**Kick-off: heavy handling robot, with a cheese-board version**

We sell handling robots through dealers who build complete cells. They ask for a six-axis floor-standing arm in the 210 kg class. One of them equips cheese ripening rooms and wants the same arm with a platform and a fork that moves loaded boards between racks and a conveyor. Plan for 2,000 arms a year, about ten of them with the cheese equipment.

**The arm**
- Payload 210 kg, tool included. Wrist centre reaches 2.4 m from the turning axis.
- It can face any direction, a full circle in all.
- At least 80°/s on the three main axes and 100°/s on the wrist.
- Repeatability ±0.5 mm.
- The load stays up when power fails.
- Tool face to ISO 9409-1-160-6-M10.
- 400 V three-phase, 3 kW mean draw, IP54.

**The cheese version**
- Boards are 1,120 × 874 mm and 18 to 22 mm thick. Each carries six loose wheels, Ø350 × 118 mm and 12 kg apiece; allow 85 kg in all.
- Boards enter the rack along their 874 mm side. Under each end of the 1,120 mm length the rack leaves a strip 70 mm wide and 60 mm high free.
- The rack frame has two bolting faces 2,128 mm from the arm's turning axis, 1,110 mm apart and centred 70 mm above the floor.
- The room is cool, damp and washed daily. Compressed air at 6 bar is available, but used air must not reach the cheese.
- Arm, platform and fork together stay under 1,800 kg unloaded, the limit of the dealers' lifting gear.

**Cost**
Aim for €30,000 factory cost per arm without its control cabinet, and €9,000 for the cheese equipment, which has to pay its way at ten sets a year. Processes and suppliers are open.

**Design reasoning**

**What hangs on the arm**

Two load cases come out of the brief. The first is 210 kg at the tool face with the arm stretched level. The second is a full board, 85 kg, whose cheeses lie far ahead of the wrist. The second is lighter but has the longer lever, so it sizes the wrist.

I start with the links. The shoulder axis (J2) sits 312 mm ahead of the turning axis and 670 mm up. The lower arm is 1,075 mm long, and the wrist centre lies 1,280 mm ahead of the elbow and 225 mm above it, 1,300 mm in a straight line. J2 leans forward to 76°, so the reach is 312 + 1,075 × sin 76° + 1,300 = 2,655 mm.

A stretched arm needs help at J2. A counterweight 0.6 m behind the axis would need about 1,000 kg to give 6 kN m, and the 1,800 kg limit rules that out. I use a spring balancer behind the shoulder. Two nested coil springs, 26 and 20 mm wire, give about 68 and 45 N/mm. At full lean they are compressed 227 and 234 mm, which makes 26 kN. The rod pulls 229 mm from the axis, so it returns 5.9 kN m.

The wrist motors could sit at the wrist. Three of them weigh 36 kg, and 36 × 9.81 × 1.3 m would add 460 N m to J3. I put them at the elbow instead and run three concentric shafts through the forearm. The price is three bevel pairs and coupled wrist axes, which the controller has to correct.

**Motors and reducers**

I buy cycloidal reducers with their own main bearings. They need no separate output bearings. To hold the cost I use few sizes: one 30 N m motor for J1 to J3, one 12 N m motor for J4 to J6, one reducer for J2 and J3, and one for J4 and J5.

- **J1** has a total ratio of 180, so 4,000 rpm gives 134°/s. It fights only inertia, roughly 3,600 kg m² at full reach. The rated 4.6 kN m brings that to 80°/s in about 1.1 s.
- **J2 and J3** have a ratio of 215, which gives 112°/s. The reducer limits them to 4.4 kN m rated, with 11 kN m at peak.
- **J5**: the cheeses' centre is 1.04 m from its axis, so board and cheeses ask 870 N m. The fork, some 60 kg, adds about 220. The axis is rated at 1,470.
- **J6**: the tines stand 42° from the flange axis, which puts the cheeses 0.54 m off J6 and asks 450 N m of its 780. Tines square to the axis would put them 0.85 m off and ask 710, leaving almost nothing for the fork. Tines in line with the axis would cost J5 up to 42° more bend where the forearm slopes steeply down to a shelf.

Every motor has a brake. One of 35 N m would hold 35 × 215 = 7.5 kN m at J2, only 14% more than the worst load there, and the trade keeps about 30% in hand. The large motor therefore has a 44 N m brake, which holds 44 × 215 = 9.5 kN m at J2 and J3.

J1 has to cover the full circle, but a fixed stop and a dog of any width would eat into it. The stop is therefore a pawl on the base that the turret's dog pushes from one pin to the other.

**Two production rates in one machine**

At 2,000 a year, patterns and drilling jigs pay. Base, turret, lower arm, wrist housing and yoke are sand castings in ductile iron with milled seats. Elbow housing and forearm are cast in A356 aluminium, because iron would weigh 2.6 times as much on J2 and J3. The forearm's wall grows from 15 mm at the neck to 19 mm at the elbow end, so that it freezes toward the risers on the flange. Strength doesn't decide it: 3.2 kN m on 258 cm³ at the root is 12 MPa, against some 60 that A356 in T6 bears in fatigue.

At ten sets a year nothing may need a mould or die of its own. Platform, hose guide and fork are laser-cut sheet and sawn tube in 304, TIG-welded, which also suits the daily wash. The deck is 20 mm plate with eight M20 threads for the base. Its two end plates stand on 80 mm square tubes that run on to the rack frame. I estimate a tilting moment of 14 kN m at full reach. The unloaded machine's weight on feet 463 mm from the middle resists only 7.7, so each foot is anchored.

**Holding a board by its ends**

The free strips under the board settle the fork: two 40 × 40 × 4 tines, 1,046 mm apart. Each carries 417 N with a lever of 632 mm from its cheeks. That is about 50 MPa, and it sags 1.6 mm under the load's centre.

A jaw on each tine holds the board down. A cylinder could press directly, but its 750 N at 6 bar is far more than a spruce board needs. Instead it pushes the jaw 160 mm along a profile rail, and a 0.8 mm spring leaf rides up on the board and presses with about 65 N. The rail takes the side load off the piston rod. A sensor in the outer cheek confirms that the jaw is home.

**Cables through turning joints**

The harness rises through J1 inside a fixed steel pipe, sealed from the grease. It climbs the left of the lower arm under clamps and a guard, and loops across the elbow. An outside loop round the base would have to follow 360° of travel.

The valves sit on the elbow, and their exhaust is piped back to the base, away from the cheese. Four air hoses and two sensor leads run in one 25.5 mm sleeve. It slides through a tube above the forearm and drops over the wrist from a bent mast on the fork. A loop behind the elbow, drawn back by a cord, stores the length that the wrist winds up.

**Assembly and service**

The J1 reducer goes into the upturned turret, and the turret then onto the base. The arm follows outward. The springs are closed in under a press. The forearm is built on the bench from the outer shaft inward and screwed on complete. Each gear room has a grease inlet and outlet, and two hatches open the base.

**Check against the brief**

- Reach: met, 2,655 mm against 2,400.
- Full circle: met, ±180°.
- Speeds: met. The axes are set to 90°/s or more against 80, the wrist to 120°/s or more against 100.
- Payload of 210 kg: missed for standing still with the forearm stretched level. The load asks 210 × 9.81 × 1.535 = 3.16 kN m of J3, and wrist and forearm about 1.35 more. That is 4.5 against 4.4 rated. J2 is worst with the lower arm leaning about 37°, where the balancer returns only 1.7: I estimate 6.6 there. Both stay well under peak.
- Loaded cheese board: missed for standing still in that same pose, with about 6.0 kN m at J2. J3 needs about 4.3 of its 4.4, too close to count as inside on estimated masses. The arm may pass through such poses but not wait there. A loaded board's far edge is then about 3.7 m from the turning axis, and at 0.25 m/s a quarter turn takes 3.7 × 1.57 / 0.25 = 23 s, which is as good as waiting. Until the larger drives are in, a loaded board has to keep out of these poses. To cure both misses, J2 and J3 need a larger reducer and J2 a larger motor. They add weight, so J2's load has to be worked out anew.
- Load held without power: met by calculation, with 9.5 kN m of brake against those 6.6, or 43% in hand. The larger drives add to that load and may change the ratio, so J2's brake has to be worked out anew with them.
- Tool face: met, with six M10 threads on a 160 mm circle, a 100 mm centring bore and a 10 mm pin.
- Board and rack: the tines, 40 mm square, fit the free strips of 70 × 60 mm, and the beam flanges meet the frame at 2,128 mm, 1,110 mm apart and 70 mm up. The leaf covers 18 to 22 mm boards: free, its heel stands 14 mm above the tine and its tip 28.
- Used air: met as far as a union on the base. From there the dealer has to lead it out of the room.
- Daily wash: missed for the arm, whose motors and gear rooms are meant for splashes, not for a jet. Platform and fork are mostly stainless, but the cylinders are aluminium and the screws at the tool face and the base blackened steel. These need wash-proof types. For the cheese room the arm needs a waterproof jacket that leaves its joints and the fork hose free to move. It holds in the motors' heat, so it has to be tested through a full shift as well as under the hose.
- Supply: met, all six motors are for 400 V.
- Repeatability and 3 kW mean draw: to be tested.
- IP54: not shown yet for motors, plugs and gear rooms. The encoder caps still need a gasket, and then the dust and splash tests have to be run. Missed for the base and the elbow's junction room, which are open to the air. Both must be closed to IP54, with the harness still free to twist through J1, since water in the base can reach 400 V contacts.
- Mass: estimated at 1,690 kg, with the cheese equipment by its drawn sizes. That leaves 110 kg for the larger drives, stops and jacket, so the mass has to be worked out anew with them, and weighed.
- Cost: not costed. Shared motors and reducers, castings for the arm and sheet and tube work for the cheese equipment serve it. Whether the arm keeps to €30,000 and the equipment to €9,000 has to be worked out from suppliers' prices before release, with the larger drives and the jacket.

Some weak spots stay open. Beyond about 104° of J5 the fork meets the forearm, so the cell has to keep inside that. Low over the floor beams, J4 and J6 make their full turns only with the wrist straight. Near those ends the hose bends on about 20 mm, tighter than it should. The mast and its mouth have to be reshaped for a wider bend, or J4 and J6 stopped short of it. Sideways and forward, only friction holds the board, and the cheeses are loose, so loaded moves must be slow. The controller keeps a loaded board level and holds every point of it to 0.25 m/s and 0.5 m/s². If the fork stopped dead from that speed, with a friction of only 0.2, the load would slide 0.25² / (2 × 0.2 × 9.81) = 0.016 m. The board's ends reach 57 mm past the tines' inner edges, and from 0.5 m/s it would slide 64. Whether the loose cheeses stay on a wet board when an emergency stop cuts the drives and the brakes grab has to be tested.

Friction alone still can't stay, as the load could drop on someone. The fork needs front and side stops that clear the rack, and for them the free room behind and beside a board has to be found out first.

The model that follows doesn't have the larger drives, the closed base and junction room, the caps' gaskets, the fork's stops, the wash-proof cylinders and screws, the cure for the hose's tight bend or the jacket yet. No arm should ship before its larger drives, gaskets and closed base and junction room are in. The cheese version also waits for its stops, jacket, wash-proof cylinders and screws and the cure for the hose's bend, and for the test of its speed and acceleration limits.

design.py (build123d, millimetres) builds the pieces and their assembly, and ends with product, the parts list, where each made piece names the folder of its shop programs. Its other words: bodies: what moves as one, the first standing still; joins: how the copies of a body hold; joints: a tree, each at 0 in the pose drawn; loops: pins that close a linkage; couples: gears, screws, belts and cables; springs: their two ends; cables: drawn only; order: each copy with the way it comes from, and how far; show: about six seconds of the product at work; stands: false if it is held, hung or bolted down; mounted: what a wall, door or bench holds; bends: pressed aside as the other moves; yearly: how many are made in a year; spec: the ratings, loads, sizes and flows of such a product; drives: what moves each axis; tools: tool points with their payload; harnesses: wires and cables with their ends, holds and runs, cut to length; tolerances: datums, sizes and fits that matter, by piece. Part 1 of 5:

FILE: design.py
"""Six-axis 210 kg floor robot with a cheese-board fork, on its platform."""

import math
from functools import cache
from typing import NamedTuple

from build123d import *


# Each link is drawn in its own frame: x forward, y to the robot's left, z up.
# ---------------------------------------------------------------- axes and pose
SHOULDER = (312, 670)  # J2, ahead of J1 and above the mounting face
ARM_LENGTH = 1075
FOREARM_RISE = 225
FOREARM_LENGTH = 1280
FLANGE_REACH = 235
DECK_TOP = 280
FORK_TILT = 42  # between the flange's axis and the tines
POSE = {"J1": -143.6, "J2": -26.6, "J3": 54.7, "J4": -122.6, "J5": -45.2, "J6": 90.0}
TRAVEL = {"J1": (-180, 180), "J2": (-60, 76), "J3": (-162, 72), "J4": (-360, 360), "J5": (-125, 125), "J6": (-360, 360)}
SPEED = {"J1": 95, "J2": 90, "J3": 95, "J4": 120, "J5": 120, "J6": 190}

# ---------------------------------------------------------------- fits and standard sizes
SLIP = 0.04  # off a pilot or pin
PRESS = 0.02  # on a shaft
BEARING_FIT = 0.013  # m5, under a ball bearing
RING_PLAY = 0.025  # the mean play of an outer ring in H7
CUP_FIT = 0.04  # a drawn cup or a bush is made this much over its seat
STOCK = 3  # on the machined faces of castings
PITCH = {4: 0.7, 5: 0.8, 6: 1, 8: 1.25, 10: 1.5, 12: 1.75, 16: 2, 20: 2.5, 24: 3}
TAP_DRILL = {4: 3.3, 5: 4.2, 6: 5, 8: 6.8, 10: 8.5, 12: 10.2, 16: 14, 20: 17.5, 24: 21}
CLEAR = {4: 4.5, 5: 5.5, 6: 6.6, 8: 9, 10: 11, 12: 13.5, 16: 17.5, 20: 22}
HEAD = {4: (7, 3), 5: (8.5, 4), 6: (10, 5), 8: (13, 6), 10: (16, 8), 12: (18, 10), 16: (24, 14), 20: (30, 17)}  # ISO 4762: head, key
KEYS = {6: (3.5, 2.5, 14), 8: (3, 2, 16), 10: (5, 3, 22), 14: (4, 2, 32)}  # DIN 6885 by width (8 and 14: low form, for tubes): depth in the shaft, height in the hub, length
BEARINGS = {"6004": (20, 42, 12), "6010": (50, 80, 16), "6206": (30, 62, 16), "6207": (35, 72, 17), "61822": (110, 140, 16),
            "HK2016": (20, 26, 16), "HK3516": (35, 42, 16), "HK4020": (40, 47, 20)}
WAYS = {s + a: Vector(*(int(s + "1") * (a == b) for b in "XYZ")) for s in "+-" for a in "XYZ"}
CENTRE = ((0, 0),)


# ---------------------------------------------------------------- sketch and feature helpers
def point(axis, level, u=0, v=0):
    """A point at a level along an axis; u and v are the other two coordinates, in the order x, y, z."""
    return Vector({"X": (level, u, v), "Y": (u, level, v), "Z": (u, v, level)}[axis[-1]])


def seat(way, level, u=0, v=0):
    """A place whose z axis points the given way."""
    return Plane(point(way, level, u, v), x_dir=(0, 1, 0) if way[-1] == "X" else (1, 0, 0), z_dir=WAYS[way]).location


def flat(axis, level):
    """Where a plate lies whose outline is drawn in the other two coordinates; a plate across y grows toward -y."""
    return Pos(point(axis, level)) * {"X": Plane.YZ, "Y": Plane.XZ, "Z": Plane.XY}[axis].location


def polar(radius, angle, centre=(0, 0)):
    return centre[0] + radius * math.cos(math.radians(angle)), centre[1] + radius * math.sin(math.radians(angle))


def circle_of(count, d, first=0, centre=(0, 0)):
    return [polar(d / 2, first + 360 * k / count, centre) for k in range(count)]


def grid(us, vs):
    return [(u, v) for u in us for v in vs]


def joined_arcs(arcs):
    """A face on XY bounded by arcs (start, middle, end) and the straight lines between them."""
    edges = []
    for (a, middle, b), following in zip(arcs, arcs[1:] + arcs[:1]):
        if (b - a).length > 1e-6:
            edges.append(Edge.make_three_point_arc(a, middle, b))
        if (following[0] - b).length > 1e-6:
            edges.append(Edge.make_line(b, following[0]))
    return Face(Wire(edges))


def outline(corners):
    """A polygon of corners (u, v) or, rounded, (u, v, radius)."""
    spots, arcs = [Vector(*c[:2]) for c in corners], []
    for k, (corner, p) in enumerate(zip(corners, spots)):
        radius = corner[2] if len(corner) > 2 else 0
        a, b = (spots[k - 1] - p).normalized(), (spots[(k + 1) % len(spots)] - p).normalized()
        half = math.radians(a.get_angle(b)) / 2
        middle = p + (a + b).normalized() * (radius / math.sin(half) - radius) if radius else p
        arcs.append((p + a * (radius / math.tan(half)), middle, p + b * (radius / math.tan(half))))
    return joined_arcs(arcs)


def oblong(u0, u1, v0, v1, radius=0):
    return outline([(u0, v0, radius), (u1, v0, radius), (u1, v1, radius), (u0, v1, radius)])


def around(circles):
    """The outline of a belt laid anticlockwise round circles (u, v, radius); a negative radius is a hollow."""
    normals = [math.degrees(math.atan2(b[1] - a[1], b[0] - a[0]) - math.acos((a[2] - b[2]) / math.dist(a[:2], b[:2])))
               for a, b in zip(circles, circles[1:] + circles[:1])]
    arcs = []
    for k, (u, v, radius) in enumerate(circles):
        swing = (normals[k] - normals[k - 1]) % 360 - 360 * (radius < 0)
        arcs.append(tuple(Vector(polar(radius, normals[k - 1] + swing * t, (u, v))) for t in (0, 0.5, 1)))
    return joined_arcs(arcs)


def octagon(flats, radius=0):
    """The section of a motor: a square whose corners are cut back for the flange screws."""
    a, b = flats / 2, flats * 0.18
    return outline([(u, v, radius) for u, v in ((a, -b), (a, b), (b, a), (-b, a), (-a, b), (-a, -b), (-b, -a), (b, -a))])


def laid(axis, level, sketch):
    return Pos(point(axis, level)) * ({"X": Plane.YZ, "Y": Plane.XZ, "Z": Plane.XY}[axis[-1]] * sketch)


def pad(axis, start, end, sketch, edge=0, mode=Mode.ADD):
    """Extrudes a sketch between two levels; edge rounds both rims."""
    solid = extrude(laid(axis, start, sketch), end - start, dir=point(axis, 1), mode=Mode.PRIVATE).solid()
    if edge:
        solid = solid.fillet(edge, [e for e in solid.edges() if abs((e @ 1 - e @ 0).dot(point(axis, 1))) < 1e-6])
    add(solid, mode=mode)


def turned(axis, profile, centre=(0, 0), mode=Mode.ADD):
    """Revolves corners (radius, level) or (radius, level, rounding) about an axis."""
    origin, along, out = point(axis, 0, *centre), point(axis, 1), point(axis, 0, *polar(1, 263))
    revolve(Plane(origin, x_dir=out, z_dir=out.cross(along)) * outline(profile), Axis(origin, along), mode=mode)


def blend(radius):
    """Rounds the inside corners that the last feature made."""
    fillet(edges(Select.NEW), radius)


def sleeve(d, start, end, bore=0, edge=0):
    """The profile of a plain ring or disc."""
    return [(bore / 2, start), (d / 2, start, edge), (d / 2, end, edge), (bore / 2, end)]


def stepped(start, steps, lead=0.5, inside=False):
    """The contour of a shaft or bore with steps (diameter, to level); each open edge has a lead-in."""
    lean = lead if inside else -lead
    contour = [(steps[0][0] / 2 + lean, start), (steps[0][0] / 2, start + lead)]
    for (d, level), (following, _) in zip(steps, steps[1:]):
        if (following > d) != inside:
            contour += [(d / 2, level), (following / 2 + lean, level), (following / 2, level + lead)]
        else:
            contour += [(d / 2, level - lead), (d / 2 + lean, level), (following / 2, level)]
    d, level = steps[-1]
    return contour + [(d / 2, level - lead), (d / 2 + lean, level)]


class Round(NamedTuple):
    """A turned piece along z: its outer contour and its bore, each from the low end up."""
    outside: list
    inside: list = []

    @property
    def profile(self):
        return self.outside + (self.inside[::-1] or [(0, self.outside[-1][1]), (0, self.outside[0][1])])


class Cut(NamedTuple):
    """A machined feature on the face that looks the given way: face, shoulder (round a spigot), bore, drill, ream, sink or tap."""
    kind: str
    way: str
    level: float
    d: float
    depth: float = STOCK
    at: tuple = CENTRE
    opening: float = 0  # the diameter already open in its floor, or that of the spigot
    fine: float = 0  # the pitch of a fine thread

    @property
    def pitch(self):
        return self.fine or PITCH[self.d]

    @property
    def tap_drill(self):
        return self.d - self.fine if self.fine else TAP_DRILL[self.d]


def machine(cuts):
    """Takes the machined features off the piece that is being built."""
    tools = []
    for c in cuts:
        r = c.d / 2
        if c.kind in ("face", "shoulder"):
            profile = sleeve(c.d + 1, 0, c.depth + 1, c.opening * (c.kind == "shoulder"))
        elif c.kind == "tap":
            core, floor = c.tap_drill / 2, -c.depth - 2 * c.pitch
            profile = [(0, 0), (r, 0), (r, -c.depth), (core, -c.depth), (core, floor), (0, floor - 0.6 * core)]
        elif c.kind == "bore":
            profile = [(0, 0), (r + 0.6, 0), (r, -0.6), (r, -c.depth), (0, -c.depth)]
        else:
            profile = sleeve(c.d, -c.depth, 0)
        tool = Solid.revolve(Plane.XZ * outline(profile), 360, Axis.Z)
        tools += [seat(c.way, c.level, *p) * tool for p in c.at]
    if tools:
        add(tools, mode=Mode.SUBTRACT)


class Gear(NamedTuple):
    module: float
    teeth: int

    @property
    def tip(self):
        return self.module * (self.teeth + 2)

    @property
    def backlash(self):
        return 0.06 * self.module


def flank(module, teeth, backlash):
    """Radius and half tooth angle (degrees) at the foot, middle and tip of a 20 degree involute flank."""
    pitch = module * teeth / 2
    base = pitch * math.cos(math.radians(20))
    roll = lambda r: math.tan(math.acos(base / r)) - math.acos(base / r)
    foot, tip = max(base, pitch - 1.25 * module), pitch + module
    return [(r, math.degrees((math.pi * module / 2 - backlash) / (2 * pitch) + roll(pitch) - roll(r))) for r in (foot, (foot + tip) / 2, tip)]


def toothed(gear):
    """The outline of a spur gear, with a tooth on +x."""
    side, root, arcs = flank(*gear, gear.backlash), gear.module * (gear.teeth / 2 - 1.25), []
    for k in range(gear.teeth):
        angle = 360 * k / gear.teeth
        arcs += [(Vector(polar(root, angle - side[0][1])),) * 3, tuple(Vector(polar(r, angle - a)) for r, a in side),
                 tuple(Vector(polar(r, angle + a)) for r, a in side[::-1]), (Vector(polar(root, angle + side[0][1])),) * 3]
    return joined_arcs(arcs)


def key_outline(width, level):
    run = (KEYS[width][2] - width) / 2
    return around([(0, level - run, width / 2), (0, level + run, width / 2)])


def key_seat(width, d, level):
    """The seat of a parallel key on the +x side of a shaft along z."""
    pad("X", d / 2 - KEYS[width][0], d / 2 + 1, key_outline(width, level), mode=Mode.SUBTRACT)


def keyway_top(width, d):
    return d / 2 + KEYS[width][1] + 0.3


def keyway(width, d, start, end):
    pad("Z", start, end, oblong(0, keyway_top(width, d), -width / 2, width / 2), mode=Mode.SUBTRACT)


def pierced(sketch, holes):
    """A sketch less round holes, given as (diameter, places)."""
    discs = [Face(Wire.make_circle(d / 2, Plane((*p, 0)))) for d, places in holes for p in places]
    return sketch.cut(*discs).faces()[0] if discs else sketch


def plate(thickness, sketch, holes=(), cuts=()):
    """A flat piece on z = 0."""
    with BuildPart() as piece:
        pad("Z", 0, thickness, pierced(sketch, holes))
        machine(cuts)
    return piece.part


def lathed(profile, cuts=()):
    """A round piece along z."""
    with BuildPart() as piece:
        turned("Z", profile)
        machine(cuts)
    return piece.part


class Channel(NamedTuple):
    """A sheet along x with both long edges bent up, or only the one on -y; outside sizes. Holes in the legs are given by x and height."""
    thickness: float
    length: float
    width: float
    height: float
    web_holes: list = []
    leg_holes: list = []
    cuts: list = []
    both: bool = True
    windows: list = []  # in the web: x from and to, y from and to, corner

    @property
    def radius(self):
        return 1.5 * self.thickness


def folded(c):
    t, half, outer = c.thickness, c.width / 2, c.radius + c.thickness
    far_edge = [(half, 0, outer), (half, c.height), (half - t, c.height), (half - t, t, c.radius)] if c.both else [(half, 0), (half, t)]
    with BuildPart() as piece:
        pad("X", 0, c.length, outline([(-half, c.height), (-half, 0, outer), *far_edge, (t - half, t, c.radius), (t - half, c.height)]))
        for window in c.windows:
            pad("Z", 0, t, oblong(*window), mode=Mode.SUBTRACT)
        machine(c.cuts)
        machine([Cut("drill", "-Z", 0, d, t, at) for d, at in c.web_holes] + [Cut("drill", "+Y", half, d, c.width, at) for d, at in c.leg_holes])
    return piece.part


def box_tube(size, wall, length):
    """Square hollow section along z."""
    with BuildPart() as tube:
        with BuildSketch():
            RectangleRounded(size, size, 2 * wall)
            RectangleRounded(size - 2 * wall, size - 2 * wall, wall, mode=Mode.SUBTRACT)
        extrude(amount=length)
    return tube.part


# ---------------------------------------------------------------- standard parts
def make_screw(size, length):
    head, key = HEAD[size]
    with BuildPart() as screw:
        turned("Z", [(0, -length), (size / 2 - 0.6, -length), (size / 2, 0.6 - length), (size / 2, 0), (head / 2, 0),
                     (head / 2, 0.9 * size), (0.44 * head, size), (0, size)])
        pad("Z", 0.45 * size, size, outline(circle_of(6, key / math.cos(math.pi / 6))), mode=Mode.SUBTRACT)
    return screw.part


def make_inner_ring(name):
    """The inner ring of a ball bearing, with the balls."""
    bore, outside, width = BEARINGS[name]
    ball, track = 0.3 * (outside - bore), (outside + bore) / 2
    with BuildPart() as ring:
        turned("Z", sleeve(bore + ball, 0, width, bore))
        with Locations((0, 0, width / 2)), PolarLocations(track / 2, round(1.9 * track / ball)):
            Sphere(ball / 2 - 0.05)
    return ring.part


def make_outer_ring(name):
    bore, outside, width = BEARINGS[name]
    ball, track = 0.3 * (outside - bore), (outside + bore) / 2
    with BuildPart() as ring:
        turned("Z", sleeve(outside - RING_PLAY, 0, width, outside - ball))
        with Locations((0, 0, width / 2)):
            Torus(track / 2, ball / 2, mode=Mode.SUBTRACT)
    return ring.part


def make_needle_bearing(name):
    bore, outside, width = BEARINGS[name]
    return lathed(sleeve(outside + CUP_FIT, 0, width, bore + 0.06))


def make_key(width):
    with BuildPart() as key:
        pad("X", -KEYS[width][0], KEYS[width][1], key_outline(width, 0))
    return key.part


class Circlip(NamedTuple):
    """A retaining ring DIN 471, as it sits in its groove."""
    groove: float
    thickness: float
    groove_width: float
    back: float  # its width opposite the gap
    lug: float


CIRCLIPS = {20: Circlip(19, 1.2, 1.3, 2.6, 4), 50: Circlip(47, 2, 2.15, 5.1, 6.9)}


def make_circlip(shaft):
    groove, thick, _, back, lug = CIRCLIPS[shaft]
    with BuildPart() as clip:
        turned("Z", sleeve(groove + 1.5 * back, 0, thick), (-back / 4, 0))
        pad("Z", 0, thick, oblong(groove / 2 - 2, groove / 2 + lug, -lug - 1, lug + 1, 1))
        pad("Z", 0, thick, oblong(0, groove, -1, 1), mode=Mode.SUBTRACT)
        machine([Cut("drill", "+Z", thick, groove, thick), Cut("drill", "+Z", thick, 2, thick, grid(((groove + lug) / 2,), (-1 - lug / 2, 1 + lug / 2)))])
    return clip.part


CORD = 2  # of all O-rings; their grooves are 0.75 of it deep and 1.4 of it wide


def make_o_ring(bore):
    with BuildPart() as ring:
        Torus((bore + CORD) / 2, CORD / 2)
    return ring.part


CLAMPS = {20: (33, 50, 36), 25: (33, 50, 36), 30: (40, 59, 42), 35: (52, 71, 58), 42: (52, 71, 58)}  # DIN 3015-1 by bore: screw span, length, height
CLAMP_COVER = 3


def clamp_span(bore):
    """Between the two M6 screws of a block clamp."""
    return CLAMPS[bore][0]


def clamp_rise(bore):
    """From the foot of a block clamp to its axis."""
    return CLAMPS[bore][2] / 2


def make_clamp(bore):
    """A block clamp; the cable runs along x."""
    half, end, rise = (size / 2 for size in CLAMPS[bore])
    with BuildPart() as clamp:
        pad("X", -15, 15, pierced(outline([(-end, 0), (end, 0), (end, 2 * rise, 3), (-end, 2 * rise, 3)]), [(bore, [(0, rise)])]))
        machine([Cut("drill", "-Z", 0, CLEAR[6], 2 * rise, grid([0], [-half, half]))])
    return clamp.part


def make_clamp_cover(bore):
    half, end, _ = (size / 2 for size in CLAMPS[bore])
    return plate(CLAMP_COVER, oblong(-15, 15, 1 - end, end - 1, 3), [(CLEAR[6], grid([0], [-half, half]))])


def clamp_holes(way, level, u, v, along, bore):
    """The two threads for a block clamp whose cable runs along the given axis."""
    du, dv = (0, clamp_span(bore) / 2) if point(way, 0, 1, 0).dot(WAYS[along]) else (clamp_span(bore) / 2, 0)
    return Cut("tap", way, level, 6, 14, [(u - du, v - dv), (u + du, v + dv)])


BUFFER = (40, 20, 10, 16)  # diameter, height, stud and its length


def make_buffer():
    d, height, stud, length = BUFFER
    return lathed([(0, -length), (stud / 2, -length), (stud / 2, 0), (d / 2, 0), (d / 2, height, 4), (0, height)])


class Mitre(NamedTuple):
    gear: Gear
    face: float
    bore: float
    hub: float
    back: float  # mounting distance from the apex
    key: int


BEND_MITRE = Mitre(Gear(2.5, 30), 12, 35, 52, 55, 8)
SPIN_MITRE = Mitre(Gear(2.5, 20), 9, 20, 34, 36, 6)


def make_mitre_gear(m):
    """A stock mitre gear with its apex at the origin and its hub toward +z."""
    module, teeth = m.gear
    cone, s = module * teeth / math.sqrt(2), math.sqrt(0.5)
    on_back_cone = lambda height: ((cone + height) * s, (cone - height) * s)
    toe = 1 - m.face / cone
    tip, root = on_back_cone(module), on_back_cone(-1.7 * module)
    side = [polar(r, 180 * s / teeth - a) for r, a in flank(module, teeth / s, 2 * m.gear.backlash)]
    mouth, floor = Vector(cone + 1.5 * module, 0), cone - 1.3 * module
    gap = joined_arcs([(Vector(floor, -side[0][1]),) * 3, tuple(Vector(u, -v) for u, v in side), (mouth,) * 3,
                       tuple(Vector(u, v) for u, v in side[::-1]), (Vector(floor, side[0][1]),) * 3])
    heel = (Plane((0, 0, cone / s), x_dir=(s, 0, -s), z_dir=(s, 0, s)) * gap).outer_wire()
    shrunk = lambda f: heel.transform_geometry(Matrix([[f, 0, 0, 0], [0, f, 0, 0], [0, 0, f, 0]]))
    cutter = Solid.make_loft([shrunk(toe - 0.05), shrunk(1.03)], ruled=True)
    with BuildPart() as gear:
        turned("Z", [(m.bore / 2, root[1] * toe), (root[0] * toe, root[1] * toe), (tip[0] * toe, tip[1] * toe), tip, root,
                     (m.hub / 2, root[1]), (m.hub / 2, m.back), (m.bore / 2, m.back)])
        add([Rot(0, 0, 360 * (k + 0.5) / teeth) * cutter for k in range(teeth)], mode=Mode.SUBTRACT)
        if m is BEND_MITRE:  # dished, so that the smaller pair nests in it
            turned("Z", [(0, 25), (24, 25), (24, 31.5), (20, SPIN_MITRE.back + 2), (0, SPIN_MITRE.back + 2)], mode=Mode.SUBTRACT)
        keyway(m.key, m.bore, 0, m.back)
    return gear.part


# ---------------------------------------------------------------- servo motors: flange on z = 0, shaft toward +z, sockets toward +x
class Motor(NamedTuple):
    name: str
    bought: str
    torque: float
    flats: float
    flange: float
    length: float
    pilot: float
    circle: float
    screw: int
    shaft: float
    shaft_length: float
    key: int
    end_screw: int
    cap: tuple  # height of the rim, width and height of the crown

    @property
    def sockets(self):
        """Mouths of the M23 power socket and of the M12 pulse coder socket."""
        return Vector(self.flats / 2 + 16, 0, 58 - self.length), Vector(self.flats / 2 + 12, 0, 16 - self.length)

    @property
    def cap_screws(self):
        return circle_of(4, self.flats - 22)

    @property
    def key_level(self):
        return self.shaft_length - KEYS[self.key][2] / 2 - 6

    def screws(self, centre=(0, 0)):
        return circle_of(4, self.circle, 45, centre)

    def span(self, start, end):
        """Levels at two fractions of the length."""
        return -end * self.length, -start * self.length


LARGE = Motor("Large motor", "AC servo motor 400 V 5.5 kW 30 N m 4000 rpm, flange 174, with absolute encoder and brake 44 N m",
              30, 174, 18, 235, 114.3, 200, 12, 35, 60, 10, 8, (16, 92, 50))
SMALL = Motor("Small motor", "AC servo motor 400 V 2.5 kW 12 N m 4000 rpm, flange 130, with absolute encoder and brake 12 N m",
              12, 130, 13, 165, 110, 145, 8, 19, 30, 6, 6, (12, 78, 42))
MOTOR_PILOT = 4


def make_motor_frame(m):
    journal, hub, room = m.shaft / 2 + 3, 0.2 * m.flats, 0.43 * m.flats
    rear, front = m.span(0.12, 0.9)
    with BuildPart() as frame:
        pad("Z", -m.flange, 0, oblong(-m.flats / 2, m.flats / 2, -m.flats / 2, m.flats / 2, 12))
        pad("Z", -m.length, -m.flange, octagon(m.flats, 4))
        for level in m.span(0.2, 0.64):  # seams of the end shields
            pad("Z", level - 1, level + 1, octagon(m.flats + 2) - octagon(m.flats - 3, 4), mode=Mode.SUBTRACT)
        turned("Z", sleeve(m.pilot - SLIP, 0, MOTOR_PILOT - 0.5))
        for mouth, d in zip(m.sockets, (26, 15)):
            turned("X", sleeve(d, m.flats / 2 - 1, mouth.X), (0, mouth.Z))
        turned("Z", [(0, 5), (journal, 5), (journal, front + 15), (hub, front + 15), (hub, front), (room, front), (room, rear), (hub, rear),
                     (hub, rear - 15), (journal, rear - 15), (journal, -m.length), (0, -m.length)], mode=Mode.SUBTRACT)
        turned("Z", sleeve(m.pilot + 4 + 2.8 * CORD, -0.75 * CORD, 0, m.pilot + 4), mode=Mode.SUBTRACT)
        machine([Cut("drill", "+Z", 0, CLEAR[m.screw], m.flange, m.screws()), Cut("drill", "-Z", -m.length, 4, 12, m.cap_screws)])
    return frame.part


def make_motor_stator(m):
    return lathed(sleeve(0.86 * m.flats, *m.span(0.14, 0.72), 0.58 * m.flats))


def make_motor_brake(m):
    return lathed(sleeve(0.86 * m.flats, *m.span(0.76, 0.89), m.shaft + 6))


def make_motor_bearing(m):
    return lathed(sleeve(0.4 * m.flats, 0, 15, m.shaft + 5.05))


def make_motor_encoder(m):
    top = -m.length - m.cap[2] + 10
    return lathed([(0, top), (30, top, 3), (30, -m.length), (5.1, -m.length), (5.1, -m.length - 16), (0, -m.length - 16)])


def make_motor_rotor(m):
    (core_end, core), (rear, front) = m.span(0.16, 0.7), m.span(0.12, 0.9)
    steps = [(10, rear - 15), (m.shaft + 5, rear + 0.1), (m.shaft + 5.5, core_end), (0.57 * m.flats, core), (m.shaft + 12, front - 0.1),
             (m.shaft + 5, 6), (m.shaft, m.shaft_length)]
    with BuildPart() as rotor:
        turned("Z", Round(stepped(-m.length - 15, steps, 0.2)).profile)
        key_seat(m.key, m.shaft, m.key_level)
        machine([Cut("drill", "+Z", m.shaft_length, m.end_screw, 20)])
    return rotor.part


CAP_WALL = 3
CAP_DRAFT = math.tan(math.radians(3))


def cap_body(m, wall=0):
    """The outside of an encoder cap or, with wall, the room in it."""
    rim, crown, height = m.cap
    with BuildPart() as body:
        for flats, top in ((m.flats, rim), (crown, height)):
            loft([laid("Z", z, octagon(flats - 2 * wall - 2 * z * CAP_DRAFT, 7 - wall)) for z in (0, top - wall)], ruled=True)
        fillet(body.edges().group_by(Axis.Z)[-1], 4.5 - wall)
        shoulder = lambda: body.faces().filter_by(Plane.XY).sort_by(Axis.Z)[1]
        fillet(shoulder().inner_wires()[0].edges(), 1.5 + wall)
        fillet(shoulder().outer_wire().edges(), 4.5 - wall)
    return body.part


def make_encoder_cap(m):
    with BuildPart() as cap:
        add(cap_body(m))
        add(cap_body(m, CAP_WALL), mode=Mode.SUBTRACT)
        for place in m.cap_screws:
            turned("Z", [(0, 0), (4.2, 0), (4.5, m.cap[0] - 1), (0, m.cap[0] - 1)], place)
            turned("Z", [(0, 0), (CLEAR[4] / 2 + 0.2, 0), (CLEAR[4] / 2, m.cap[0]), (0, m.cap[0])], place, Mode.SUBTRACT)
    return cap.part


class Pinion(NamedTuple):
    """A gear keyed to a motor's shaft and drawn against its shoulder by an end screw; levels are from the motor's flange."""
    motor: Motor
    gear: Gear
    start: float
    end: float
    hub: list
    screw_length: int
    sunk: float = 0  # how deep the screw's head lies in its end

    @property
    def bore_end(self):
        return self.motor.shaft_length + 2

    @property
    def blank(self):
        m = self.motor
        bore, hole = (m.shaft + PRESS) / 2, CLEAR[m.end_screw] / 2
        mouth = [(hole, self.end - self.sunk)] + [(10, self.end - self.sunk), (10, self.end)] * bool(self.sunk)
        return Round(stepped(6, self.hub + [(self.gear.tip, self.end)], 0.2), [(bore + 0.5, 6), (bore, 6.5), (bore, self.bore_end), (hole, self.bore_end), *mouth])


def make_pinion(p):
    with BuildPart() as pinion:
        turned("Z", p.blank.profile)
        pad("Z", p.start, p.end, oblong(-50, 50, -50, 50) - toothed(p.gear), mode=Mode.SUBTRACT)
        keyway(p.motor.key, p.motor.shaft, 6, p.bore_end - 3)
    return pinion.part


class Wheel(NamedTuple):
    """A spur wheel on z = 0, pressed and keyed on its shaft."""
    gear: Gear
    width: float
    bore: float
    key: int = 0
    hub: tuple = ()  # diameter, and the level to which it reaches

    @property
    def length(self):
        return self.hub[1] if self.hub else self.width

    @property
    def blank(self):
        return Round(stepped(0, [(self.gear.tip, self.width)] + [self.hub] * bool(self.hub), 0.2), stepped(0, [(self.bore, self.length)], inside=True))


def make_wheel(w):
    with BuildPart() as wheel:
        pad("Z", 0, w.width, toothed(w.gear))
        if w.hub:
            turned("Z", sleeve(w.hub[0], w.width, w.length))
        turned("Z", Round(w.blank.inside).profile, mode=Mode.SUBTRACT)
        if w.key:
            keyway(w.key, w.bore, 0, w.length)
    return wheel.part


# ---------------------------------------------------------------- two-stage cycloidal reducers: the case seats on z = 0, the output looks toward +z
class Reducer(NamedTuple):
    name: str
    rated: int
    flange: tuple  # diameter, thickness
    body: tuple  # diameter, length of the spigot, level of the front
    carrier: tuple  # diameter, level of the output face, bore
    case_ring: tuple  # screws: count, circle, size
    carrier_ring: tuple  # screws: count, circle, size, depth
    sun: Gear
    planet: Gear
    pins: int

    @property
    def ratio(self):
        return 1 + self.pins * self.planet.teeth / self.sun.teeth

    @property
    def crank_circle(self):
        return self.sun.module * (self.sun.teeth + self.planet.teeth)

    @property
    def pin_circle(self):
        return 0.96 * self.carrier[0]

    @property
    def pin(self):
        return 1.3 * self.pin_circle / self.pins

    @property
    def throw(self):
        return 0.3 * self.pin_circle / self.pins

    @property
    def eccentric(self):
        return 0.16 * self.carrier[0]

    @property
    def face_seal(self):
        """The bore of the O-ring in the output face, inside the ring of screws."""
        return self.carrier_ring[1] - 30

    def level(self, share):
        """From the back of the spigot (0) to the output face (1)."""
        return share * (self.body[1] + self.carrier[1]) - self.body[1]

    def case_screws(self, centre=(0, 0)):
        return circle_of(*self.case_ring[:2], 0, centre)

    def carrier_screws(self, centre=(0, 0)):
        return circle_of(*self.carrier_ring[:2], 180 / self.carrier_ring[0], centre)


SWING = Reducer("Swing reducer", 4900, (460, 68), (388, 12, 68), (360, 88, 110), (24, 424, 16), (16, 316, 16, 28), Gear(2.5, 48), Gear(2.5, 45), 40)
MAIN = Reducer("Arm reducer", 4400, (350, 25), (296, 45, 85), (260, 95, 30), (24, 324, 12), (28, 228, 12, 28), Gear(1.25, 17), Gear(1.25, 91), 40)
HOLLOW = Reducer("Wrist reducer", 1470, (240, 15), (204, 15, 70), (176, 78, 59), (16, 222, 8), (16, 150, 10, 20), Gear(1.5, 42), Gear(1.5, 33), 48)
SPIN = Reducer("Flange reducer", 780, (204, 14), (160, 32, 21), (136, 27, 30), (12, 182, 8), (12, 120, 8, 14), Gear(1.25, 42), Gear(1.25, 27), 40)
DISC_LEVELS = (0.31, 0.46)
DISC_WIDTH = 0.14
BEARING_LEVELS = (0.2, 0.61)
BEARING_WIDTH = 0.1
SEAL_LEVEL = -6


def make_reducer_case(r):
    (flange, thick), (body, spigot, front) = r.flange, r.body
    with BuildPart() as case:
        turned("Z", Round(stepped(-spigot, [(body - SLIP, 0), (flange, thick)] + [(body - SLIP, front)] * (front > thick), 1)).profile)
        turned("Z", sleeve(r.pin_circle, -spigot, front), mode=Mode.SUBTRACT)
        with Locations([(*p, r.level(0.45)) for p in circle_of(r.pins, r.pin_circle)]):  # the ring pins
            Cylinder(r.pin / 2, r.level(0.4) - r.level(0))
        for start, end in ((-spigot, r.level(0.3)), (r.level(0.61), front)):
            turned("Z", sleeve(r.carrier[0] + 1, start, end), mode=Mode.SUBTRACT)
        turned("Z", sleeve(body, SEAL_LEVEL - 0.7 * CORD, SEAL_LEVEL + 0.7 * CORD, body - 1.5 * CORD), mode=Mode.SUBTRACT)
        size = r.case_ring[2]
        machine([Cut("drill", "-Z", 0, *((size, 30) if r is SWING else (CLEAR[size], thick)), r.case_screws())])
    return case.part


def make_reducer_carrier(r):
    d, out, bore = r.carrier
    with BuildPart() as carrier:
        turned("Z", Round(stepped(r.level(0.135), [(d - SLIP, out)], 0.8), stepped(r.level(0.135), [(bore, out)], inside=True)).profile)
        turned("Z", sleeve(d, r.level(0.2) - 0.03, r.level(0.71) + 0.03, 0.88 * d), mode=Mode.SUBTRACT)
        turned("Z", sleeve(d, r.level(0.3), r.level(0.61)), mode=Mode.SUBTRACT)
        if r is not SPIN:
            turned("Z", sleeve(r.face_seal - 1 + 2.8 * CORD, out - 0.75 * CORD, out, r.face_seal - 1), mode=Mode.SUBTRACT)
        for place in circle_of(3, r.crank_circle, 60):
            turned("Z", sleeve(r.eccentric, r.level(0.3), r.level(0.61)), place)
        machine([Cut("drill", "-Z", r.level(0), 0.7 * r.eccentric + 0.06, r.level(0.7) - r.level(0), circle_of(3, r.crank_circle)),
                 Cut("drill", "+Z", out, *r.carrier_ring[2:], r.carrier_screws())])
    return carrier.part


def make_reducer_bearing(r):
    return lathed(sleeve(r.carrier[0] + 1, 0, r.level(BEARING_WIDTH) - r.level(0), 0.88 * r.carrier[0] + 0.06))


def make_reducer_crank(r):
    with BuildPart() as crank:
        pad("Z", r.level(0.01), r.level(0.13), toothed(r.planet))
        turned("Z", sleeve(0.7 * r.eccentric, r.level(0.13), r.level(0.695)))
        for share, side in zip(DISC_LEVELS, (1, -1)):
            turned("Z", sleeve(r.eccentric, r.level(share - 0.004), r.level(share + DISC_WIDTH + 0.004)), (side * r.throw, 0))
    return crank.part


def make_reducer_disc(r, side):
    """A lobed disc with one lobe fewer than the ring has pins; the second disc (side -1) has its lobes half a turn on."""
    def rim(angle):
        centre = Vector(polar(r.pin_circle / 2, angle)) - Vector(polar(r.throw, r.pins * angle))
        normal = Vector(polar(r.pin_circle / 2, angle)) - Vector(polar(r.throw * r.pins, r.pins * angle))
        return (centre - normal.normalized() * (r.pin / 2 + 0.15)) * side

    step, width = 360 / (r.pins - 1), r.level(DISC_WIDTH) - r.level(0)
    lobes = joined_arcs([tuple(rim(step * (k + t)) for t in part) for k in range(r.pins - 1) for part in ((-0.14, 0, 0.14), (0.2, 0.5, 0.8))])
    return plate(width, lobes, [(r.carrier[2] + 2 * r.throw + 2, CENTRE), (r.eccentric + 0.08, circle_of(3, r.crank_circle)),
                                (r.eccentric + 2 * r.throw + 1, circle_of(3, r.crank_circle, 60))])


SWING_HUB = (110, -83, -32)  # diameter and levels of the seat of the centre gear and its bearing
SWING_KEY = -45
SLEEVE_KEY = 40
SPIN_SEAT, BEVEL_AXIS = 190, 122  # ahead of J5: the flange reducer's seat, the last bevel shaft
MITRE_KEY = 28  # from the apex


def make_reducer_sun(r):
    """The input gear of a hollow reducer, which runs in the carrier."""
    with BuildPart() as sun:
        pad("Z", r.level(0.01), r.level(0.13), toothed(r.sun))
        turned("Z", sleeve(r.carrier[2] - 0.06, r.level(0.13), r.level(0.95)))
        if r is SWING:
            d, end, shoulder = SWING_HUB
            turned("Z", Round(stepped(end, [(d + PRESS, shoulder), (d + 3, r.level(0.05))])).profile)
            turned("Z", sleeve(94, end, r.level(1)), mode=Mode.SUBTRACT)
            key_seat(10, d, SWING_KEY)
        elif r is HOLLOW:
            turned("Z", sleeve(50 + PRESS / 2, r.level(0), r.level(1)), mode=Mode.SUBTRACT)  # H7: a light fit, so that the reducer draws off
            keyway(14, 50, r.level(0), r.level(1))
        else:
            apex = BEVEL_AXIS - SPIN_SEAT
            turned("Z", Round(stepped(apex + 19, [(SPIN_MITRE.bore, apex + SPIN_MITRE.back), (30, r.level(0.05))], 0.3)).profile)
            key_seat(SPIN_MITRE.key, SPIN_MITRE.bore, apex + MITRE_KEY)
    return sun.part


# ---------------------------------------------------------------- base
FOOT = (-345, 325, 305, 38)  # rear, front, half width, thickness
FOOT_BOLTS = grid((-275, 275), (-200, 200)) + grid((-215, 215), (-262, 262))
FOOT_SEAT = 35
TABLE = 268  # the underside of the turret
SWING_OUTPUT = TABLE - SWING.carrier[1]
BASE_TOP, BASE_CEILING = 196, 150
PANEL_X, PANEL_Z = -464, 120
PANEL_SCREWS = grid((-218, -75, 75, 218), (-92, 92))
HATCH_Y, HATCH_Z = 300, 110
HATCH_SCREWS = grid((-102, 102), (-54, 54))
PIPE = Round(stepped(BASE_CEILING - 8, [(120, BASE_CEILING), (90 - SLIP, 392)], 1), stepped(BASE_CEILING - 8, [(78, 392)], 2, inside=True))
PIPE_SCREWS = circle_of(4, 106, 45)
BASE_CLAMP = ("-Z", 100, -235, 0, "+X", 35)
BASE_EARTH = (-110, 50)
STOP_SEAT, PAWL_PIVOT, STOP_BUSH = 238, (-422, 0), (30, 21)  # the swinging J1 stop, on top of the connector box
PAWL_HUB, PAWL_NOSE, PAWL_ARM, PAWL_HEIGHT, PAWL_SWING, STOP_PIN_REACH = 36, 13, 125, 45, 26, 100
STOP_PIN_ANGLE = PAWL_SWING + math.degrees(math.asin((PAWL_HUB + STOP_BUSH[0] / 2) / STOP_PIN_REACH) - math.asin((PAWL_HUB - PAWL_NOSE) / PAWL_ARM))
STOP_PINS = [polar(STOP_PIN_REACH, side * STOP_PIN_ANGLE, PAWL_PIVOT) for side in (-1, 1)]
BASE_CUTS = [
    Cut("face", "+Z", BASE_TOP, 462, opening=350), Cut("bore", "+Z", BASE_TOP, SWING.carrier[0], BASE_TOP - SWING_OUTPUT, opening=80),
    Cut("sink", "+Z", FOOT[3], 42, FOOT[3] - FOOT_SEAT, FOOT_BOLTS),
    Cut("face", "-Z", 0, 76, at=FOOT_BOLTS), Cut("face", "-Z", BASE_CEILING, 346, opening=80),
    Cut("bore", "-Z", BASE_CEILING, 90, SWING_OUTPUT - BASE_CEILING + STOCK + 1, opening=90),
    Cut("drill", "+Z", FOOT_SEAT, 24, FOOT_SEAT, FOOT_BOLTS),
    Cut("drill", "+Z", SWING_OUTPUT, CLEAR[16], SWING_OUTPUT - BASE_CEILING, SWING.carrier_screws()),
    Cut("tap", "-Z", BASE_CEILING, 6, 14, [*PIPE_SCREWS, BASE_EARTH]), clamp_holes(*BASE_CLAMP),
    Cut("face", "+Z", STOP_SEAT, 200, at=[(-365, 0)]), Cut("tap", "+Z", STOP_SEAT, 16, 25, [PAWL_PIVOT, *STOP_PINS]),
    Cut("tap", "-X", PANEL_X, 6, 12, [(y, PANEL_Z + z) for y, z in PANEL_SCREWS]),
    *(Cut("tap", way, level, 6, 12, [(x, HATCH_Z + z) for x, z in HATCH_SCREWS]) for way, level in (("+Y", HATCH_Y), ("-Y", -HATCH_Y)))]
# Holes that screw the casting to the machine table
BASE_TOOLING = [Cut("drill", "+Z", FOOT[3], 8.5, FOOT[3], grid((-272, 272), (-258, 258)) + grid((305,), (-130, 130)))]


@cache
def base_casting():
    rear, front, half, thick = FOOT
    with BuildPart() as base:
        pad("Z", 4, thick, outline([(rear, -half, 60), (front - 55, -half, 30), (front, 55 - half, 30), (front, half - 55, 30), (front - 55, half, 30), (rear, half, 60)]), 5)
        for place in FOOT_BOLTS:
            turned("Z", sleeve(74, 0, 12), place)
        turned("Z", [(0, 30), (302, 30), (302, thick + 1), (282, thick + 3, 22), (243, 165, 80), (231, BASE_TOP), (0, BASE_TOP)])
        pad("Y", -HATCH_Y, HATCH_Y, oblong(-120, 120, 10, 180, 14), 4)  # service hatches
        pad("Y", -160, 160, outline([(-420, 8), (-150, 8), (-150, 180), (-256, 180, 60), (-366, 222, 60), (-420, 222)]))  # cable tunnel
        blend(6)
        pad("X", PANEL_X, -368, oblong(-237, 237, 6, 232, 16), 6)  # connector box
        blend(4)
        pad("Y", -35, 35, outline([(215, 60), (288, 60), (288, 215, 8), (240, 215, 4), (240, 185), (215, 185)]))  # lug for a stop that shortens J1's range
        pad("Z", 190, STOP_SEAT, around([(*PAWL_PIVOT, 33), *((*p, 24) for p in STOP_PINS)]))
        turned("Z", [(0, 0), (272, 0), (266, 40, 30), (230, BASE_CEILING + 4, 20), (178, BASE_CEILING + 4), (173, BASE_CEILING), (0, BASE_CEILING)], mode=Mode.SUBTRACT)
        pad("Y", -HATCH_Y, HATCH_Y, oblong(-88, 88, 60, 142, 16), mode=Mode.SUBTRACT)
        pad("Y", -148, 148, outline([(-400, 0), (-190, 0), (-190, 146), (-255, 146, 30), (-365, 204, 30), (-400, 204)]), mode=Mode.SUBTRACT)
        pad("X", PANEL_X, -378, oblong(-212, 212, 40, 200, 14), mode=Mode.SUBTRACT)
        pad("Z", BASE_CLAMP[1], 165, oblong(-250, -220, -40, 40, 8))
    return base.part


def finished(casting, *cuts):
    with BuildPart() as piece:
        add(casting)
        for group in cuts:
            machine(group)
    return piece.part


def make_base():
    return finished(base_casting(), BASE_TOOLING, BASE_CUTS)


PAWL_CUTS = [*(Cut("face", way, level, 180, at=[(51, 0)]) for way, level in (("-Z", 0), ("+Z", PAWL_HEIGHT))), Cut("sink", "+Z", PAWL_HEIGHT, STOP_BUSH[0], PAWL_HEIGHT + 1),
             Cut("sink", "+Z", PAWL_HEIGHT, 52, PAWL_HEIGHT - STOP_BUSH[1] + 1, opening=STOP_BUSH[0])]


def pawl_casting():
    return plate(PAWL_HEIGHT, around([(0, 0, PAWL_HUB), (PAWL_ARM, 0, PAWL_NOSE)]))


def make_stop_pawl():
    """The turret's dog pushes it across from one pin to the other, so that J1 passes 180 degrees both ways."""
    return finished(pawl_casting(), PAWL_CUTS)


# On the connector panel, across to the robot's left and up from its middle.
POWER_SOCKET, SIGNAL_SOCKET, USER_SOCKET, BATTERY_BOX, EARTH_SCREW = (118, -38), (118, 38), (-107, -38), (12, -18), (-67, 28)
AIR_INLETS = grid((-194,), (41, 4))  # the supply, and the valves' exhaust, which is led down here, away from the cheese
ROBOT_SIZE, USER_SIZE = 103, 70  # between the screws of heavy-duty bulkhead housings, sizes 16 B and 6 B
BATTERY_SCREWS = grid((0,), (-52, 52))
COVER = 4


def shifted(places, origin):
    return [(origin[0] + u, origin[1] + v) for u, v in places]


def socket_screws(size):
    return grid((-size / 2, size / 2), (-16, 16))


def socket_window(size):
    return oblong(8.5 - size / 2, size / 2 - 8.5, -18, 18, 2)


PANEL_CUTS = [Cut("tap", "+Z", COVER, 4, 6, shifted(socket_screws(ROBOT_SIZE), POWER_SOCKET) + shifted(socket_screws(ROBOT_SIZE), SIGNAL_SOCKET)
                  + shifted([p[::-1] for p in socket_screws(USER_SIZE)], USER_SOCKET) + shifted(BATTERY_SCREWS, BATTERY_BOX)),
              Cut("tap", "+Z", COVER, 6, 6, [EARTH_SCREW])]


def make_connector_panel():
    windows = [*(Pos(*at) * socket_window(ROBOT_SIZE) for at in (POWER_SOCKET, SIGNAL_SOCKET)), Pos(*USER_SOCKET) * Rot(0, 0, 90) * socket_window(USER_SIZE),
               Pos(*BATTERY_BOX) * oblong(-38, 38, -38, 38, 2)]
    return plate(COVER, oblong(-230, 230, -104, 104, 10).cut(*windows).faces()[0], [(CLEAR[6], PANEL_SCREWS), (16.5, AIR_INLETS)], PANEL_CUTS)


def make_hatch_cover():
    return plate(COVER, oblong(-114, 114, -66, 66, 10), [(CLEAR[6], HATCH_SCREWS)])


def make_cable_pipe():
    return lathed(PIPE.profile, PIPE_CUTS)


PIPE_CUTS = [Cut("drill", "-Z", BASE_CEILING - 8, CLEAR[6], 8, PIPE_SCREWS)]

# ---------------------------------------------------------------- turret
CENTRE_GEAR = Wheel(Gear(2.5, 112), 25, SWING_HUB[0], 10)
SWING_PINION = Pinion(LARGE, Gear(2.5, 24), 144, 173, [(52, 144)], 80, 50)
SWING_MOTOR, SWING_MOTOR_Z = (0, -170), 471
TABLE_TOP, GEAR_ROOF, PIPE_SEAL, TURRET_TOP = 296, 335, 356, 385
SHELF_UNDERSIDE, SHELF_TOP = 365, 381
POCKET_ANGLES = (-45, -30, -15, 0, 15, 30)  # table screws that sit in pockets under the shoulder
COVERED_ANGLES = (-150, -135, -120, -60, *POCKET_ANGLES)  # and all those that come in from the side, under the shelf
OPEN_ANGLES, SHELF_RIBS = (45, 60, 75, 90, 105, 120, 135, 150, 165), (-142.5, -112.5, -67.5)
COVERED_SCREWS, OPEN_SCREWS = ([polar(SWING.case_ring[1] / 2, a) for a in angles] for angles in (COVERED_ANGLES, OPEN_ANGLES))
MOTOR_TO_SEAT = 150  # from a large motor's flange to its arm reducer's seat
INPUT_GEAR = Pinion(LARGE, MAIN.sun, 104, 125, [(52, 72), (17.5, 104)], 80)
SHOULDER_SEAT = 105
SHOULDER_MOTOR = SHOULDER_SEAT - MOTOR_TO_SEAT
TRUNNION, BALANCER_Y = (-315, 645), 165
CHEEK_INSIDE, CHEEK_OUTSIDE = 155, 210  # from the balancer's middle
PIN_SCREWS = circle_of(4, 74, 45)
FRONT_BUFFER, REAR_BUFFER = (468, 68, 477, 52), (74, 45, 786, 28)  # place, and lean from upright about y
BUFFER_THREAD = Cut("tap", "+Z", 1, BUFFER[2], BUFFER[3] + 3)
LEFT_WALL, LUG_FACE, LUG_LEVEL = 356, -296, 366
TURRET_CLAMPS = [("+Z", 410, -128, -105, "-Y", 20), ("+Z", 416, 56, 150, "+Y", 30), ("-Y", LEFT_WALL, 165, 440, "+X", 30)]
RIGHT_CHEEK, LEFT_CHEEK = BALANCER_Y - CHEEK_OUTSIDE, BALANCER_Y + CHEEK_OUTSIDE
SWING_PORTS = ("-Y", SWING_MOTOR[1] - 62, grid((0,), (330, 420)))  # grease in and out
SHOULDER_PORTS = ("-Y", SHOULDER_MOTOR + 7, [polar(118, a, SHOULDER) for a in (0, 180, 270)])  # grease in, air and grease out

TURRET_CUTS = [
    Cut("tap", *SWING_PORTS[:2], 8, 28, SWING_PORTS[2]),
    Cut("face", "-Z", TABLE, 466, opening=378), Cut("bore", "-Z", TABLE, SWING.body[0], SWING.body[1] + 1, opening=290),
    Cut("bore", "-Z", GEAR_ROOF, 140, 16, opening=116), Cut("bore", "-Z", PIPE_SEAL, 110, 12, opening=90),
    Cut("face", "+Z", SWING_MOTOR_Z, 242, at=[SWING_MOTOR], opening=70), Cut("bore", "+Z", SWING_MOTOR_Z, LARGE.pilot, MOTOR_PILOT, [SWING_MOTOR], 70),
    Cut("face", "+Y", SHOULDER_SEAT, 350, at=[SHOULDER], opening=286), Cut("bore", "+Y", SHOULDER_SEAT, MAIN.body[0], 20, [SHOULDER], MAIN.body[0]),
    Cut("face", "-Y", SHOULDER_MOTOR, 244, at=[SHOULDER], opening=70), Cut("bore", "-Y", SHOULDER_MOTOR, LARGE.pilot, MOTOR_PILOT, [SHOULDER], 70),
    *(cut for way, level in (("-Y", RIGHT_CHEEK), ("+Y", LEFT_CHEEK)) for cut in (
        Cut("face", way, level, 102, at=[TRUNNION], opening=40), Cut("bore", way, level, 50, CHEEK_OUTSIDE - CHEEK_INSIDE + 1, [TRUNNION], 50),
        Cut("tap", way, level, 8, 16, shifted(PIN_SCREWS, TRUNNION)))),
    Cut("drill", "-Z", TABLE, CLEAR[16], TABLE_TOP - TABLE, COVERED_SCREWS + OPEN_SCREWS),
    Cut("tap", "+Z", SWING_MOTOR_Z, 12, 20, LARGE.screws(SWING_MOTOR)), Cut("tap", "-Y", SHOULDER_MOTOR, 12, 20, LARGE.screws(SHOULDER)),
    Cut("tap", "+Y", SHOULDER_SEAT, 12, 24, MAIN.case_screws(SHOULDER)),
    Cut("tap", "-Y", LUG_FACE, 12, 18, grid((-170, -145, -120, 120, 145, 170), (LUG_LEVEL,))),  # for lifting brackets
    Cut("tap", "+Y", LEFT_CHEEK - 3, 12, 20, grid((105,), (390, 450))),
    *(clamp_holes(*c) for c in TURRET_CLAMPS)]
# Holes that screw the casting to the machine table
TURRET_TOOLING = [Cut("drill", "-Z", TABLE + 3, 8.5, 50, [(171, 190), (-147, 210), (-250, 53), (0, 255)]),
                  Cut("drill", "-Z", SHELF_UNDERSIDE, 8.5, SHELF_TOP - SHELF_UNDERSIDE, [(-190, -215), (-236, -158)]),
                  Cut("tap", *SHOULDER_PORTS[:2], 8, 29, SHOULDER_PORTS[2]), Cut("drill", "+Y", 6, 8.5, 56, [(-15, 762), (-215, 748)])]


@cache
def turret_casting():
    web, inside = (RIGHT_CHEEK + 15, 6), BALANCER_Y + CHEEK_INSIDE
    corbel = [(290, 110, 256, -150, 130, 70), (372, 110, 378, -128, 100, 45)]  # z, x from and to, y from and to, corner
    pedestal = [(374, 112, 376, -136, 60, 45), (420, 114, 392, -112, 44, 42), (480, 118, 422, -88, 40, 36), (540, 124, 456, -60, 39, 30), (600, 130, 480, -36, 38, 25)]
    hollow = [(384, 80, 358, -111, 36, 26), (420, 84, 372, -92, 24, 24), (480, 90, 400, -68, 21, 20), (540, 95, 430, -40, 20, 16)]  # cored from the rear
    shelf = [(-254, -83), (-254, -165, 30), (-191, -252, 20), (-150, -270, 20), (150, -270, 20), (191, -252, 20), (392, -135, 35), (380, 107, 40), (120, 107, 10), (120, -83)]
    with BuildPart() as turret:
        loft([laid("Z", z, oblong(*row)) for z, *row in pedestal])
        pad("Z", SHELF_UNDERSIDE, SHELF_TOP, outline(shelf), 4)
        turned("Y", [(0, -84), (170, -84, 5), (176, -50, 20), (200, -28, 22), (200, 42, 4), (175, 42), (175, SHOULDER_SEAT), (0, SHOULDER_SEAT)], SHOULDER)
        blend(8)
        loft([laid("Z", z, oblong(*row)) for z, *row in corbel])
        turned("Z", [(0, TABLE), (233, TABLE), (236, TABLE + 3), (275, TABLE + 3, 4), (275, TABLE_TOP, 6), (192, TABLE_TOP, 5), (180, 368, 20),
                     (90, 370, 10), (80, TURRET_TOP, 5), (0, TURRET_TOP)])
        pad("Y", *web, around([(-245, 300, 12), (200, 300, 12), (230, 800, 30), (95, 803, 25), (15, 860, -70), (-215, 745, 35), (*TRUNNION, 56), (-335, 520, -50)])
            - outline([(-165, 376, 30), (105, 376, 30), (105, 728, 50), (-165, 722, 50)]), 7)
        pad("Y", web[0] - 10, web[0] + 14, outline([(72, 806, 10), (178, 806, 6), (122, 738, 10)]), 4, Mode.SUBTRACT)
        pad("Y", -90, -74, outline([(-255, 288, 9), (-172, 288, 9), (-172, 722, 12), (-228, 722, 12), (-292, 480, 30)]), 5)  # flanged rib behind the J1 motor
        pad("Y", -82, -20, oblong(-192, -174, 290, 719, 6))
        pad("Y", LEFT_WALL, LEFT_CHEEK - 3, around([(-228, 306, 20), (125, 306, 20), (178, 405, 15), (178, 478, 15), (60, 556, -60), (*TRUNNION, 56), (-305, 470, -55)]), 5)
        pad("Y", inside, 362, around([(-230, 310, 12), (-218, 310, 12), (-200, 590, 20), (*TRUNNION, 53), (-302, 470, -56)]), 5)
        pad("Z", 290, 318, oblong(-245, 140, 120, 366, 12), 6)
        for start, end in ((RIGHT_CHEEK, BALANCER_Y - CHEEK_INSIDE), (inside + 10, LEFT_CHEEK)):
            turned("Y", sleeve(102, start, end), TRUNNION)
        pad("Y", 24, 100, outline([(290, 370, 8), (345, 370, 8), (491, 447.6, 8), (450, 500, 8), (375, 480, 60), (290, 470, 8)]), 6)  # horn of the front stop
        pad("Y", 44, 110, outline([(308, 388, 10), (345, 388, 10), (448, 443, 10), (421, 478, 10), (380, 459, 30), (308, 452, 10)]), 6, Mode.SUBTRACT)
        pad("Y", -5, 70, outline([(46, 801, 5), (102, 771, 5), (78, 733, 5), (28, 752, 5)]), 4)  # rear stop
        pad("Z", SHELF_TOP - 5, SWING_MOTOR_Z, Pos(*SWING_MOTOR) * oblong(-88, 88, -88, 88, 14))  # tower of the J1 motor
        pad("Z", 290, SHELF_TOP - 5, Pos(*SWING_MOTOR) * oblong(-58, 58, -62, 62, 30))
        for angle in (0, 90, 180, 270):
            add(Pos(*SWING_MOTOR) * Rot(0, 0, angle) * flat("X", 62) * plate(30, oblong(-46, 46, SHELF_TOP + 10, SWING_MOTOR_Z - 16, 10)), mode=Mode.SUBTRACT)
        for angle in SHELF_RIBS:
            add(Rot(0, 0, angle) * flat("Y", 9) * plate(18, outline([(160, 290), (258, 290), (300, SHELF_UNDERSIDE + 4), (160, SHELF_UNDERSIDE + 4)])))
        for side in (1, -1):  # lifting lugs
            pad("Z", LUG_LEVEL - 17, LUG_LEVEL + 17, outline([(side * x, y, 8) for x, y in ((100, LUG_FACE), (190, LUG_FACE), (194, -236), (100, -236))]), 5)
        for _, top, x, y, _, bore in TURRET_CLAMPS[:2]:  # posts for the harness
            pad("Z", 352, top, Pos(x, y) * oblong(-bore / 2 - 18, bore / 2 + 18, -14, 14, 6))
        pad("Z", TABLE + 4, 290, outline([(250, -45), (335, -16, 8), (335, 16, 8), (250, 45)]))  # dog of the J1 stop
        blend(10)
        turned("Y", [(0, -90), (158, -90), (154, SHOULDER_PORTS[1], 6), (0, SHOULDER_PORTS[1])], SHOULDER, Mode.SUBTRACT)  # collar
        pad("Y", SHOULDER_MOTOR, -20, Pos(*SHOULDER) * oblong(-90, 90, -90, 90, 16))
        turned("Y", [(0, -80), (40, -80), (40, -12), (170, -12, 22), (170, 22, 10), (152, 42, 10), (152, 82), (146, 88), (0, 88)], SHOULDER, Mode.SUBTRACT)  # grease room
        turned("Z", [(0, 260), (150, 260), (150, GEAR_ROOF, 6), (60, GEAR_ROOF), (60, PIPE_SEAL), (48, PIPE_SEAL), (48, 390), (0, 390)], mode=Mode.SUBTRACT)
        turned("Z", sleeve(74, 290, SWING_MOTOR_Z), SWING_MOTOR, Mode.SUBTRACT)
        core = loft([laid("Z", z, oblong(*row)) for z, *row in hollow], ruled=True, mode=Mode.PRIVATE)
        add(core - seat("+Y", 0, *SHOULDER) * lathed(sleeve(380, -150, 150)), mode=Mode.SUBTRACT)
        turned("Y", sleeve(52, -150, -60), (200, 432), Mode.SUBTRACT)  # core hole
        pad("Z", SHOULDER[1] + 198, SHOULDER[1] + 210, oblong(270, 355, -60, 60), mode=Mode.SUBTRACT)  # datum flat
        for place in OPEN_SCREWS:
            turned("Z", sleeve(30, TABLE_TOP, 390), place, Mode.SUBTRACT)
        for angle in POCKET_ANGLES:
            pad("Z", TABLE_TOP, SHELF_UNDERSIDE, around([(*polar(SWING.case_ring[1] / 2, angle), 17), (*polar(400, angle), 33)]), mode=Mode.SUBTRACT)
    return turret.part


def buffer_place(x, y, z, lean):
    return Pos(x, y, z) * Rot(0, lean, 0)


def make_turret():
    with BuildPart() as turret:
        add(turret_casting())
        machine(TURRET_TOOLING + TURRET_CUTS)
        with Locations([buffer_place(*b) for b in (FRONT_BUFFER, REAR_BUFFER)]):
            machine([BUFFER_THREAD])
    return turret.part


# ---------------------------------------------------------------- lower arm: J2 at the origin, J3 above it
ELBOW_AXIS = (0, ARM_LENGTH)
ELBOW_SEAT = 180
HUB_OUTPUT, HEAD_OUTPUT = SHOULDER_SEAT + MAIN.carrier[1], ELBOW_SEAT + MAIN.carrier[1]
HUB_FLOOR, HEAD_FLOOR = HUB_OUTPUT + 30, HEAD_OUTPUT + 30  # under the heads of the carrier screws
ARM_FACE, HUB_FACE, ARM_WALL = 322, 288, 12
ROD_PIN = (-229, -20)
LUG_GAP, LUG_INSIDE = 46, 106
ARM_PADS = grid((280,), (420, 720))  # for equipment
CABLE_LINE, CLAMP_LEVELS = 112, (310, 560, 810)
ARM_CLAMPS = [("+Y", ARM_FACE, CABLE_LINE, z, "+Z", 30) for z in CLAMP_LEVELS]
GREASE_PORTS = [(HUB_FLOOR, HUB_FLOOR - HUB_OUTPUT, grid((0,), (-66, 66))), (HEAD_FLOOR, HEAD_FLOOR - HEAD_OUTPUT, grid((0,), (ARM_LENGTH - 66, ARM_LENGTH + 66)))]
GREASE_WAY = (150, 3)  # a recess in each carrier's seat, from the grease ports to the carrier's bore
